We sell drive parts to builders of models, small robots, camera rigs and hand adjusters. They keep asking for a small right-angle gearbox that screws to a plate and takes the couplings and pulleys they already own.

1. It turns a drive through 90 degrees at exactly 1:1. Either shaft can be the input, in either direction, without end stops.
2. Both shafts fit standard 5 mm bores, with at least 35 mm of free length for the customer's parts.
3. It carries 0.1 N·m continuously at up to 3,000 rpm.
4. With that torque, either shaft also takes a side load of 10 N at its end, or 30 N from a belt running 10 mm from the body.
5. It lasts 1,000 running hours at those limits.
6. With one shaft held, the other turns by no more than 1.2 degrees. End play is at most 0.1 mm on each shaft.
7. Pushing a coupling onto a shaft by hand, up to 50 N, must not jam the drive.
8. It mounts on our customers' flat plates, which have three tapped M3 holes: one at a corner and one 27 mm away along each side of a right angle. The socket screws go in from above, and their heads must not stand above the body.
9. It is at most 16 mm high above the plate. Along each shaft it measures at most 90 mm, shaft included.
10. It weighs at most 60 g, because it often rides on a moving arm.
11. It is used indoors in clean, dry places and handled with bare hands. It must not rust.
12. We expect to sell 1,500 a year, ordered in batches of a few hundred. Aim for a works cost of 35 euros, with little spent on tooling.

---

**What the loads come to**

1. **Tooth force.** I start with a gear pair of 11.1 mm mean pitch diameter, about what the height allows. At 0.1 N·m the tooth force is 100 / 5.54 = 18 N. With a 20 degree pressure angle and 45 degree cones, 18 × tan 20° × 0.707 = 4.6 N pushes each gear toward its bearings, and as much pushes it sideways. The sideways total is 18.6 N.

2. **The hard case is the side load.** 10 N at the end of a long shaft outweighs the teeth, and 30 N from a belt loads the bearings slightly more still. The belt sets the bearings and their spacing.

**Turning the corner in 16 mm of height**

3. **Mitre gears, not crossed helical gears.** Crossed helical gears need one shaft above the other. In 16 mm their pitch diameter would be about 7.5 mm, which leaves roughly 0.6 mm of metal between tooth root and a 5 mm bore. Two equal bevel gears have both axes in one plane and can use nearly the full height.

4. **An open L-shaped block, not a closed box.** A 2 mm floor and lid would leave 12 mm for the gears. At about 11.5 mm over the teeth, the tooth force rises to 18 × 14 / 11.5 = 22 N, and the lid adds cost. The place of use is clean and dry, so greased teeth without a seal will do. At 3,000 rpm they could nip a bare finger, so a thin cover closes the top and the open sides of the corner, and the customer's plate closes the underside. The cover brings back some of a lid's cost, but takes no height from the gears. Each leg carries one shaft, and the gears mesh inside the corner.

5. **Block size.** The 27 mm hole pattern plus 4.5 mm beyond each hole centre gives legs 36 mm long and 9 mm thick. The height is 14.5 mm. Each shaft is centred on the 27 mm inner face of its leg, so the axes cross 13.5 mm from both inner faces.

**Holding a long shaft in a 9 mm leg**

6. **Ball bearings, not sintered bushes.** The worse of two 4 mm bushes would see about 110 N: 110 / (5 × 4) = 5.5 MPa at 0.79 m/s. That is over twice the usual limit for sintered bronze. I use two flanged, shielded bearings a leg, MF115ZZ, 5 × 11 × 4 mm.

7. **Flanges stand on the faces, not in recesses.** This puts the ball rows 6.6 mm apart. The worst bearing load comes with the belt: (30 × 17.8 + 18.6 × 9.2) / 6.6 = 107 N. With a catalogue rating of about 715 N, life is (715 / 107)³ = 298 million turns, or 1,660 h at 3,000 rpm. Sunk flush, the rows would be 5 mm apart, the load 139 N and the life about 760 h, which fails the brief. Plain through-bores are also simpler to make.

8. **Shaft.** It is 5 mm stainless 303, 55 mm long, and stands 38 mm out of the leg. With 5 mm more, the end load would cut the life of the loaded shaft's two bearings together to about 870 h. At the circlip groove, 4.8 mm across, the end load gives 10 × 36.8 / 10.9 = 34 MPa. It reverses every turn, so fatigue governs: a notch factor of 3 makes it 102 MPa, against about 240 MPa for smooth 303.

**Keeping the mesh where it belongs**

9. **Thrust path.** A boss on the back of each gear, 6.5 × 0.3 mm, bears on the inner ring only and keeps the hub off the standing outer ring. Its face is 12.7 mm from the crossing point, which sets the backlash.

10. **A push from outside** goes through a circlip and a 0.5 mm shim into the outer bearing and its flange, so it never reaches the teeth. The shim also keeps the circlip's lugs off the outer ring.

11. **Set screw, not a cross pin.** A pin would fix the gear's place on the shaft and leave the bearing play in. An M3 × 4 screw on a flat 4 mm long lets the gear be pressed up before it is locked.

**Gears**

12. **Teeth.** There are 24 teeth of module 0.55, 14.0 mm over the tips, with a 3 mm face. That leaves 0.26 mm above the mounting plate. With the whole force on the tip of one tooth, the small end sees 6 × 6 N/mm × 0.84 / 0.746² = 54 MPa at its root.

13. **Free-cutting brass, not moulded acetal.** 54 MPa, repeated every turn, is too near acetal's short-term strength. Brass has a fatigue strength of about 140 MPa, which leaves a factor of 2.5 for the notch at the root. It also cuts quickly and does not rust.

**Making 1,500 a year for 35 euros**

14. **Block: aluminium 6061-T6, milled from flat bar.** Its 5.8 cm³ weighs 16 g. In steel it would weigh 46 g and take the gearbox to 84 g. A casting die would cost several euros a block in the first year, and the bores would still need machining. A special extrusion loses too: a year's blocks need only about 22 m. Four set-ups do the milling, then the block is tumbled and anodised with the seats masked. Both seats of a leg are one bore, so they are in line.

15. **Gears: turned, tapped and reamed, then milled on a dividing head.** A thin disc cutter works each flank in several passes. The gaps must therefore run out freely, over the hub at the large end and over a sunk front face at the small end.

16. **Shafts: ground bar bought to h6.** One diameter throughout keeps the bought surface. Only the end chamfers, groove and flat are cut.

17. **Both lines are alike,** so one gear and one shaft serve both legs, at 3,000 of each a year.

18. **Cover: aluminium 5052 sheet, 1 mm thick, cut by laser and bent twice.** It needs no die, weighs 3.6 g, and is tumbled and anodised like the block. Its top is glued to both legs and leaves the counterbores free. Even if one leg held it alone, a 10 N press on its far edge would bring it 10 × 13.5² × (3 × 23 − 13.5) / (6 × 70,000 × 1.75) = 0.14 mm nearer the teeth, and 0.26 mm is free. Glue will do, since teeth and set screws can be reached from below once the gearbox is off its plate.

**Bought parts for one gearbox**

- 4 flanged bearings MF115ZZ
- 2 shims 5 × 7 × 0.5 mm, stainless
- 2 circlips DIN 471 for 5 mm shafts, stainless
- 2 set screws ISO 4026 M3 × 4, stainless
- thin stainless shims 5 × 7 mm, only where the play calls for one

**Order of assembly**

1. Wash the block and gauge the seats.
2. Press in the four bearings by their outer rings until the flanges seat.
3. Fit a circlip and a shim to each shaft.
4. Feed the first shaft in from outside and slide on its gear.
5. Press shaft end and gear together with 5 N, and tighten the set screw with removable threadlocker.
6. Hold the second gear in mesh, then feed in its shaft. With that shaft already in place, the first gear would block the second.
7. Clamp and lock the second gear in the same way.
8. Grease the teeth, turn both ways, feel for tight spots and measure the play. Where it is too large, free the second gear, put a thin shim behind it and lock it again. Then glue the cover to both legs and turn once more: nothing may rub.

**Check against the brief**

The bearing rating under check 5, the buyer's answer under check 11, the costing under check 12 and the open points at the end hold up the release. The model below has no thin shim behind a gear yet, though the play as drawn can call for one.

1. *1:1, 90 degrees, endless both ways:* met, with equal tooth counts and no stops.
2. *5 mm shafts, 35 mm free:* met, with 4.995 mm diameter and 36.1 mm beyond the circlip.
3. *0.1 N·m at 3,000 rpm:* strength met, with 54 of about 140 MPa in the teeth and 102 of about 240 MPa in the shaft; running at speed is to be tested.
4. *Side loads:* met. The worst bearing carries 107 N against a static rating of about 280 N, and the shaft holds as under check 3.
5. *1,000 h:* not shown yet, since the sum passes by only 1% on a catalogue rating. With the belt, the loaded shaft's bearings carry 107 and 95 N, for L10 lives of 1,660 and 2,350 h. The other shaft's carry 44 and 26 N from the teeth alone, for 24,000 and 116,000 h. All four together come to (1,660^(−10/9) + 2,350^(−10/9) + 24,000^(−10/9) + 116,000^(−10/9))^(−9/10) = about 1,010 h. The end load is milder, at 104 and 95 N. Nothing is left for a lower rating, so the bearing maker must confirm at least 715 N; failing that, the ball rows must stand further apart, in a thicker leg. Tooth wear is to be tested.
6. *Turning play 1.2 degrees:* missed as drawn, at worst. The teeth's 0.1 mm at 6.6 mm radius is 0.87 degrees. The shafts' clearance in the bearings lets the two gears shift by 2 × 0.005 × (1 + 2 × 9.2 / 6.6) = 0.038 mm at 5.54 mm radius, another 0.39 degrees. I expect about 0.13 mm on milled teeth, or 1.1 degrees before that shift. A thin bearing flange or a long bored distance adds to it. So the play is measured on each gearbox and, where too large, taken up with a thin shim picked to go behind a gear, which costs assembly time. A 0.1 mm shim closes 2 × 0.1 × tan 20° × sin 45° = 0.05 mm, or 0.45 degrees. *End play 0.1 mm:* taken out at assembly; to be tested on each gearbox.
7. *50 N push:* met. It passes from circlip to block, with about 33 MPa on the groove wall against a yield of about 240 MPa. On the bearing it counts as 0.5 × 50 = 25 N of the static 280 N.
8. *Mounting:* met, with 3.4 mm holes at 27 mm and counterbores 3.2 mm deep for 3 mm heads.
9. *Size:* met, at 15.5 of 16 mm high with the cover and 74 of 90 mm along each shaft.
10. *Mass:* met, at 54 of 60 g.
11. *No rust indoors:* met for block, cover, gears, shafts, circlips, shims and set screws by material. Missed for the bearings, which are plain steel and rely on a film of grease or oil; to be tested. Stainless bearings are usually rated lower and would miss the life, so the buyer must be asked whether oiled ones will do.
12. *35 euros:* not costed. Bar stock, shared pieces, plain bores and no dies serve it; the cover, the stainless parts and the shimming add to it. Quotes for a batch of a few hundred must settle it.

**Trade-offs and open points**

- The axes should cross within 0.03 mm, but the two legs are bored in separate set-ups that may differ by 0.05 mm. Both must instead be bored in one clamping, on an indexing table.
- The plate must be flat and clean under the teeth.
- As drawn, the shafts slide into the bearings with 0.005 mm clearance. An inner ring can creep under a steady side load, and I expect about 0.03 mm of rock each way at the shaft end. This is unsolved: the shafts need a closer fit or retaining compound in the inner rings, which would also cut the turning play.
- An outward pull on a shaft is held by the grip of the set screw. Its tightening torque must still be set and the grip tested, as a slip would bring in end play.

design.py (build123d, millimetres) builds the pieces and their assembly, and ends with product, the parts list, where each made piece names the folder of its shop programs. Its other words: bodies: what moves as one, the first standing still; joins: how the copies of a body hold; joints: a tree, each at 0 in the pose drawn; flexible: thin and springy; couples: gears, screws, belts and cables; order: each copy with the way it comes from, and how far; show: about six seconds of the product at work; stands: false if it is held, hung or bolted down; mounted: what a wall, door or bench holds; yearly: how many are made in a year; spec: the ratings, loads, sizes and flows of such a product.

FILE: design.py
"""Right-angle gearbox, 1:1: two brass mitre gears on ball-bearing shafts in an L-shaped block, under a thin cover."""
from math import acos, cos, pi, radians, sin, sqrt, tan

from build123d import *


# Block: its outside corner is the origin, and the legs run toward -x and -y
LEG = 36
LEG_T = 9
HEIGHT = 14.5
CORNER_R = 1  # outside corner
EDGE = 0.2  # edge break
EDGE_RUNOUT = 3.5  # the edge break begins to fade this far from the inside corner
HOLE_D = 3.4  # clearance for ISO 4762 M3 socket screws
CBORE_D = 7
CBORE_DEPTH = 3.2
CBORE_R = 0.5  # blend at the floor
HOLE_IN = LEG_T / 2
HOLES = [(-HOLE_IN, -HOLE_IN), (HOLE_IN - LEG, -HOLE_IN), (-HOLE_IN, HOLE_IN - LEG)]
AXIS_AT = (LEG + LEG_T) / 2  # each shaft is centred on the inner face of its leg
AXIS_Z = HEIGHT / 2

# Cover: sheet bent over the open corner and glued to the top of both legs
COVER_T = 1
COVER_IN = 3  # from the outer faces of the legs to its glued edges
COVER_OUT = 32  # from the outer faces of the legs to the outside of its walls
COVER_R = 2  # outside of the bends
COVER_GAP = 0.2  # below the walls and at their ends
COVER_HOLE_D = 8  # leaves the counterbores free

# Flanged, shielded ball bearing MF115ZZ
BORE = 5
BEARING_D = 11
BEARING_W = 4
FLANGE_D = 12.6
FLANGE_T = 0.8
INNER_RING_D = 6.8
SHIELD_D = 9.6
SHIELD_SUNK = 0.2
SHIELD_GAP = 0.1
BALL_D = 1.6
BALL_CIRCLE = 7.8
BALL_PLAY = 0.005  # a side, class MC3
SEAT_D = BEARING_D - 0.005  # K6 for the MF115 outer rings: tighter would pinch the balls

# Shim between circlip and inner ring, thick enough to bridge the slack of the groove
SHIM_D = 7
SHIM_T = 0.5
SHIM_PLAY = 0.06

# Mitre gear: straight involute teeth, sized at their large end
MODULE = 0.55
TEETH = 24
PRESSURE_ANGLE = radians(20)
PITCH_ANGLE = radians(45)
FACE_WIDTH = 3
BACKLASH = 0.1  # of the pair
ADDENDUM = MODULE
DEDENDUM = 1.25 * MODULE
FORM_ANGLE = radians(12)  # pressure angle at the foot of the involute: the mating tip bears no lower
ROOT_W = 0.5
CONE = MODULE * TEETH / 2 / sin(PITCH_ANGLE)  # from the apex to the large end
TOE = 1 - FACE_WIDTH / CONE  # the small end, as a share of the large end
MOUNT = AXIS_AT - LEG_T - FLANGE_T  # from the face of the boss to the apex; held to 0.02, it sets the backlash
HUB_D = 11.5
BOSS_D = 6.5  # behind the hub, bears on the inner ring only
BOSS_H = 0.3
BORE_CHAMFER = 0.4

# Set screw ISO 4026 M3x4, sunk and on the underside of the hub
SCREW_D = 3
SCREW_L = 4
SCREW_AT = 3  # from the face of the boss
SCREW_POINT = 0.35
SCREW_KEY = 1.5
SCREW_SOCKET = 1.6

# Circlip DIN 471 5 x 0.6 and its groove
CLIP_T = 0.6
CLIP_BACK = 1.1
CLIP_LUG_H = 2.5
CLIP_LUG_W = 1.7
CLIP_HOLE = 1
CLIP_GAP = 0.8
GROOVE_D = 4.8
GROOVE_W = 0.7

# Shaft: ground bar h6, a push fit in the MF115 bores and in 5 mm couplings and pulleys
SHAFT_D = BORE - 0.005
SHAFT_L = 55
SHAFT_OUT = 38  # beyond the outer face of the leg: more would cost the bearings their life
SHAFT_CHAMFER = 0.3
GROOVE_AT = SHAFT_OUT - FLANGE_T - SHIM_T - CLIP_T  # from the free end
FLAT_AT = SHAFT_OUT + LEG_T + FLANGE_T + SCREW_AT  # seat of the set screw
FLAT_L = 4  # longer than the screw is wide, so that the end play can be taken up
FLAT_R = 1.5  # from the axis

# Each shaft line starts on its leg's outer face: z runs inward, x down to the set screw
LEFT = Location(Plane((-AXIS_AT, 0, AXIS_Z), x_dir=(0, 0, -1), z_dir=(0, -1, 0))) * Rot(Z=180 / TEETH)  # a tooth meets a gap
RIGHT = Location(Plane((0, -AXIS_AT, AXIS_Z), x_dir=(0, 0, -1), z_dir=(-1, 0, 0)))
LINES = (LEFT, RIGHT)
BEARINGS = (Pos(Z=-FLANGE_T), Pos(Z=LEG_T + FLANGE_T) * Rot(X=180))  # the outer flange stands proud, for the widest span
HUB = Pos(Z=LEG_T + FLANGE_T)
SCREW = HUB * Pos(FLAT_R + SCREW_L, 0, SCREW_AT) * Rot(Y=90)


def on_cone(share, height):
    """(r, z) on the gear, at a share of the cone distance and a large-end height over the pitch cone."""
    r = CONE * sin(PITCH_ANGLE) + height * cos(PITCH_ANGLE)
    below_apex = CONE * cos(PITCH_ANGLE) - height * sin(PITCH_ANGLE)
    return share * r, MOUNT - share * below_apex


CROWN = on_cone(1, ADDENDUM)
TOE_TIP = on_cone(TOE, ADDENDUM)
DISH = on_cone(TOE, -DEDENDUM - MODULE / 2)  # rim of the sunk front face
HUB_L = CROWN[1] - (CROWN[0] - HUB_D / 2) * tan(PITCH_ANGLE)
BACK_R = CONE * tan(PITCH_ANGLE)  # pitch radius on the back cone
BASE_R = BACK_R * cos(PRESSURE_ANGLE)


def flank(angle):
    """(half width of the gap, height over the pitch cone) on the back cone, where the involute has that pressure angle."""
    radius = BASE_R / cos(angle)
    half = (pi * MODULE + BACKLASH) / 4 / BACK_R + tan(angle) - angle - tan(PRESSURE_ANGLE) + PRESSURE_ANGLE
    return radius * sin(half), radius * cos(half) - BACK_R


def make_block():
    with BuildPart() as block:
        with BuildSketch() as plan:
            Rectangle(LEG, LEG_T, align=Align.MAX)
            Rectangle(LEG_T, LEG, align=Align.MAX)
            chamfer([v for v in plan.vertices() if min(v.X, v.Y) < -LEG + EDGE], EDGE)
            fillet(plan.vertices().sort_by_distance((0, 0))[0], CORNER_R)
            fillet(plan.vertices().sort_by_distance((-LEG_T, -LEG_T))[0], EDGE_RUNOUT)
        extrude(amount=HEIGHT)
        with Locations(Plane.XY.offset(HEIGHT)), Locations(*HOLES):
            CounterBoreHole(HOLE_D / 2, CBORE_D / 2, CBORE_DEPTH)
        fillet(block.edges().filter_by(GeomType.CIRCLE).group_by(Axis.Z)[1].group_by(SortBy.RADIUS)[-1], CBORE_R)
        levels = block.edges().group_by(Axis.Z)
        chamfer(levels[0] + levels[-1], EDGE)
        with Locations((-LEG_T, -LEG_T)):  # the inside corner is sharp
            Box(LEG, LEG, HEIGHT, align=(Align.MAX, Align.MAX, Align.MIN), mode=Mode.SUBTRACT)
        with Locations(LEFT, RIGHT):
            Cylinder(SEAT_D / 2, LEG_T, align=(Align.CENTER, Align.CENTER, Align.MIN), mode=Mode.SUBTRACT)
        chamfer(block.edges().filter_by(GeomType.CIRCLE).filter_by(lambda e: abs(2 * e.radius - SEAT_D) < 0.001), EDGE)
    return block.part


def make_cover():
    """A flat top and two bent walls, drawn in place on the block."""
    flat = COVER_OUT - COVER_R  # where the bends begin
    inside, top = COVER_T - COVER_OUT, HEIGHT + COVER_T
    with BuildPart() as cover:
        with BuildSketch(Plane.XY.offset(HEIGHT)):
            with Locations((-COVER_IN, -COVER_IN)):
                Rectangle(flat - COVER_IN, flat - COVER_IN, align=Align.MAX)
            with Locations(*HOLES):
                Circle(COVER_HOLE_D / 2, mode=Mode.SUBTRACT)
        extrude(amount=COVER_T)
        for plane in (Plane.XZ.offset(LEG_T + COVER_GAP), Plane.YZ.offset(-flat)):
            with BuildSketch(plane) as wall:
                Polygon((-COVER_OUT, COVER_GAP), (inside, COVER_GAP), (inside, HEIGHT),
                        (COVER_R - flat, HEIGHT), (COVER_R - flat, top), (-COVER_OUT, top), align=None)
                fillet(wall.vertices().sort_by_distance((-COVER_OUT, top))[0], COVER_R)
                fillet(wall.vertices().sort_by_distance((inside, HEIGHT))[0], COVER_R - COVER_T)
            extrude(amount=flat - LEG_T - COVER_GAP)
    return cover.part


def make_tooth_gap():
    """One gap, on +x, tapering toward the apex and running out at both ends."""
    past_tip = acos(BASE_R / (BACK_R + 1.2 * ADDENDUM))
    side = [flank(FORM_ANGLE + (past_tip - FORM_ANGLE) * k / 5) for k in range(6)]
    root = (ROOT_W / 2, -DEDENDUM)
    with BuildPart() as gap:
        for share in (TOE - 0.1, 1.1):
            r, z = on_cone(share, 0)
            with BuildSketch(Plane((r, 0, z), x_dir=(0, -1, 0), z_dir=(-sin(PITCH_ANGLE), 0, cos(PITCH_ANGLE)))):
                with BuildLine():
                    Spline([(share * w, share * h) for w, h in side])
                    Line(share * Vector(root), share * Vector(side[0]))
                    mirror(about=Plane.YZ)
                    for w, h in (root, side[-1]):
                        Line((-share * w, share * h), (share * w, share * h))
                make_face()
        loft(ruled=True)
    return gap.part


def make_gear():
    gap = make_tooth_gap()
    with BuildPart() as gear:
        with BuildSketch(Plane.XZ):
            Polygon((BORE / 2, EDGE), (BORE / 2 + EDGE, 0), (BOSS_D / 2, 0), (BOSS_D / 2, BOSS_H),
                    (HUB_D / 2 - EDGE, BOSS_H), (HUB_D / 2, BOSS_H + EDGE), (HUB_D / 2, HUB_L),
                    CROWN, TOE_TIP, DISH, (BORE / 2 + BORE_CHAMFER, DISH[1]), (BORE / 2, DISH[1] - BORE_CHAMFER), align=None)
        revolve(axis=Axis.Z)
        with PolarLocations(0, TEETH):
            add(gap, mode=Mode.SUBTRACT)
        with BuildSketch(Plane.YZ), Locations((0, SCREW_AT)):  # tapped M3
            Circle(SCREW_D / 2)
        extrude(amount=HUB_D, mode=Mode.SUBTRACT)
    return gear.part


def make_shaft():
    with BuildPart() as shaft:
        with BuildSketch():
            Circle(SHAFT_D / 2)
        extrude(amount=SHAFT_L)
        chamfer(shaft.edges().filter_by(GeomType.CIRCLE), SHAFT_CHAMFER)
        with BuildSketch(Plane.XY.offset(GROOVE_AT)):
            Circle(SHAFT_D)
            Circle(GROOVE_D / 2, mode=Mode.SUBTRACT)
        extrude(amount=GROOVE_W, mode=Mode.SUBTRACT)
        with BuildSketch(Plane.YZ.offset(FLAT_R)), Locations((0, FLAT_AT)):
            Rectangle(SHAFT_D, FLAT_L)
        extrude(amount=SHAFT_D, mode=Mode.SUBTRACT)
    return shaft.part


def make_outer_ring():
    """With its shields; the flange stands on z = 0."""
    with BuildPart() as ring:
        for d, width in ((FLANGE_D, FLANGE_T), (BEARING_D, BEARING_W)):
            with BuildSketch():
                Circle(d / 2)
                Circle(INNER_RING_D / 2 + SHIELD_GAP, mode=Mode.SUBTRACT)
            extrude(amount=width)
        with BuildSketch(Plane.XY, Plane.XY.offset(BEARING_W - SHIELD_SUNK)):
            Circle(SHIELD_D / 2)
        extrude(amount=SHIELD_SUNK, mode=Mode.SUBTRACT)
        with Locations((0, 0, BEARING_W / 2)):  # balls and cage as one ring
            Torus(BALL_CIRCLE / 2, BALL_D / 2)
    return ring.part


def make_inner_ring():
    with BuildPart() as ring:
        with BuildSketch():
            Circle(INNER_RING_D / 2)
            Circle(BORE / 2, mode=Mode.SUBTRACT)
        extrude(amount=BEARING_W)
        with Locations((0, 0, BEARING_W / 2)):  # raceway
            Torus(BALL_CIRCLE / 2, BALL_D / 2 + BALL_PLAY, mode=Mode.SUBTRACT)
    return ring.part


def make_shim():
    with BuildPart() as shim:
        with BuildSketch():
            Circle(SHIM_D / 2)
            Circle((BORE + SHIM_PLAY) / 2, mode=Mode.SUBTRACT)
        extrude(amount=SHIM_T)
    return shim.part


def make_set_screw():
    with BuildPart() as screw:
        with BuildSketch():
            Circle(SCREW_D / 2)
        extrude(amount=-SCREW_L)
        chamfer(screw.edges().sort_by(Axis.Z)[0], SCREW_POINT)
        with BuildSketch():
            RegularPolygon(SCREW_KEY / 2, 6, major_radius=False)
        extrude(amount=-SCREW_SOCKET, mode=Mode.SUBTRACT)
    return screw.part


def make_circlip():
    inner = GROOVE_D / 2
    across = (CLIP_GAP + CLIP_LUG_W) / 2
    along = sqrt((inner + CLIP_LUG_H - CLIP_HOLE) ** 2 - across**2)
    with BuildPart() as clip:
        with BuildSketch() as flat:
            with Locations((-0.2 * CLIP_BACK, 0)):  # the ring thins toward its lugs
                Circle(inner + 0.8 * CLIP_BACK)
            Rectangle(inner + CLIP_LUG_H, CLIP_GAP + 2 * CLIP_LUG_W, align=(Align.MIN, Align.CENTER))
            Circle(inner + CLIP_LUG_H, mode=Mode.INTERSECT)
            Circle(inner, mode=Mode.SUBTRACT)
            Rectangle(2 * SHAFT_D, CLIP_GAP, align=(Align.MIN, Align.CENTER), mode=Mode.SUBTRACT)
            fillet(flat.vertices(), 0.15 * CLIP_BACK)
            with Locations((along, -across), (along, across)):
                Circle(CLIP_HOLE / 2, mode=Mode.SUBTRACT)
        extrude(amount=CLIP_T)
    return clip.part


if __name__ == "__main__":
    gear, shaft, shim, set_screw, circlip = make_gear(), make_shaft(), make_shim(), make_set_screw(), make_circlip()
    outer_ring, inner_ring = make_outer_ring(), make_inner_ring()
    assembly = Compound(children=[
        Location() * make_block(),  # Block-1
        *[line * HUB * gear for line in LINES],  # Mitre gear
        *[line * Pos(Z=-SHAFT_OUT) * shaft for line in LINES],  # Shaft
        *[line * place * outer_ring for line in LINES for place in BEARINGS],  # Bearing outer ring
        *[line * place * inner_ring for line in LINES for place in BEARINGS],  # Bearing inner ring
        *[line * Pos(Z=-FLANGE_T - SHIM_T) * shim for line in LINES],  # Shim
        *[line * SCREW * set_screw for line in LINES],  # Set screw
        *[line * Pos(Z=GROOVE_AT - SHAFT_OUT) * circlip for line in LINES],  # Circlip
        Location() * make_cover(),  # Cover-1
    ])


def turning(n):
    """All that turns with shaft n."""
    return [f"{name}-{n}" for name in ("Shaft", "Mitre gear", "Set screw", "Circlip", "Shim")] + [
        f"Bearing inner ring-{k}" for k in (2 * n - 1, 2 * n)]


def bearing(n, way):
    return {"put": [f"Bearing outer ring-{n}", f"Bearing inner ring-{n}"], "from": way, "travel": 6}


def shaft_group(n, inward):
    return {"group": f"shaft {n}", "steps": [
        {"put": [f"Shaft-{n}"]},
        {"put": [f"Circlip-{n}"], "from": inward, "travel": 22},
        {"put": [f"Shim-{n}"], "from": inward, "travel": 22}]}


BEARING = {"bought": "flanged ball bearing MF115ZZ, 5 x 11 x 4", "material": "bearing steel 100Cr6", "finish": "polished steel"}
TORQUE_IN, TORQUE_OUT = 100, 83  # N mm: rated at the input, and the least at the output
# N across a shaft, at its tip or at a pulley: either, with the tooth force, loads a bearing to 0.4 C0, for 5000 h at 1000 rpm
TIP_LOAD, BELT_LOAD = 10, 30
PULLEY_AT = 10  # from the leg
product = {
    "name": "Right-angle mitre gearbox 1:1",
    "yearly": 1500,
    "pieces": {
        "Block": {"folder": "block", "material": "aluminium 6061-T6", "finish": "matt anodised aluminium"},
        "Mitre gear": {"folder": "gear", "material": "brass C360", "finish": "brass"},
        "Shaft": {"folder": "shaft", "material": "stainless steel 303", "finish": "polished stainless steel"},
        "Bearing outer ring": {**BEARING, "grams": 1.3},
        "Bearing inner ring": {**BEARING, "grams": 0.5},
        "Shim": {"bought": "shim ring 5 x 7 x 0.5, stainless", "material": "stainless steel",
                 "finish": "polished stainless steel", "grams": 0.07},
        "Set screw": {"bought": f"ISO4026 M{SCREW_D}x{SCREW_L}", "material": "stainless steel A2", "finish": "polished stainless steel"},
        "Circlip": {"bought": "shaft circlip DIN 471 5 x 0.6, groove 4.8 x 0.7, stainless", "material": "stainless spring steel",
                    "finish": "polished stainless steel", "grams": 0.09, "flexible": True},
        "Cover": {"folder": "cover", "material": "aluminium 5052-H32", "finish": "matt anodised aluminium"},
    },
    "bodies": {"frame": ["Block-1", "Cover-1"], "input": turning(1), "output": turning(2)},
    "joins": [
        # a light fit that only centres: the flanges, caught between boss and circlip, hold the rings in
        *[[f"Bearing outer ring-{n}", "Block-1", "press"] for n in (1, 2, 3, 4)],
        *[[f"Circlip-{n}", f"Shaft-{n}", "snap"] for n in (1, 2)],  # spread with pliers and let into the groove
        *[[f"Set screw-{n}", f"Mitre gear-{n}", "glue"] for n in (1, 2)],  # removable threadlocker
        ["Cover-1", "Block-1", "glue"],  # for good: teeth and set screws can be reached from below
    ],
    "joints": [
        {"name": "input", "type": "hinge", "on": "frame", "moves": "input", "at": [-AXIS_AT, -LEG_T / 2, AXIS_Z], "axis": [0, 1, 0]},
        {"name": "output", "type": "hinge", "on": "frame", "moves": "output", "at": [-LEG_T / 2, -AXIS_AT, AXIS_Z], "axis": [1, 0, 0]},
    ],
    # the teeth run greased under the cover; the grease is no piece
    "couples": [{"follows": "output", "drive": "input", "ratio": -1, "between": ["Mitre gear-2", "Mitre gear-1"]}],
    "order": [
        {"put": ["Block-1"]},
        bearing(1, [0, 1, 0]), bearing(2, [0, -1, 0]), bearing(3, [1, 0, 0]), bearing(4, [-1, 0, 0]),
        shaft_group(1, [0, -1, 0]),
        {"put": ["@shaft 1"], "from": [0, 1, 0], "travel": 22},
        {"put": ["Mitre gear-1"], "from": [0, -1, 0], "travel": 10},
        # a sprung clamp presses shaft end and gear together with 5 N while each screw is tightened: the bearing pair has no play left
        {"put": ["Set screw-1"], "from": list(LEFT.x_axis.direction), "travel": 6},
        # this gear is held in mesh until the chamfer of its shaft has found the bore
        {"put": ["Mitre gear-2"], "from": [0, -1, 0], "travel": 22},
        shaft_group(2, [-1, 0, 0]),
        {"put": ["@shaft 2"], "from": [1, 0, 0], "travel": 22},
        {"put": ["Set screw-2"], "from": list(RIGHT.x_axis.direction), "travel": 6},
        {"put": ["Cover-1"], "from": [0, 0, 1], "travel": 22},
    ],
    "show": [{"move": {"input": 360}, "seconds": 3.5, "steady": True}, {"move": {"input": 0}, "seconds": 3}],
    "stands": False,
    "mounted": ["Block-1"],
    "spec": {
        "size": [LEG + SHAFT_OUT, LEG + SHAFT_OUT, HEIGHT + COVER_T],
        "grams": 54,
        "mates": [["Block-1", f"holes {LEG - 2 * HOLE_IN:g}"]],
        "loads": [{"joint": "input", "newton_metres": TORQUE_IN / 1000},
                  {"on": "Shaft-1", "newtons": TIP_LOAD, "way": [0, 0, -1], "at": [-AXIS_AT, SHAFT_OUT, AXIS_Z]},
                  {"on": "Shaft-2", "newtons": BELT_LOAD, "way": [0, 0, -1], "at": [PULLEY_AT, -AXIS_AT, AXIS_Z]}],
        "work": [{"drive": "input", "by": "motor", "out": "output", "travel": 360, "newtons": TORQUE_OUT, "rated": TORQUE_IN}],
    },
}
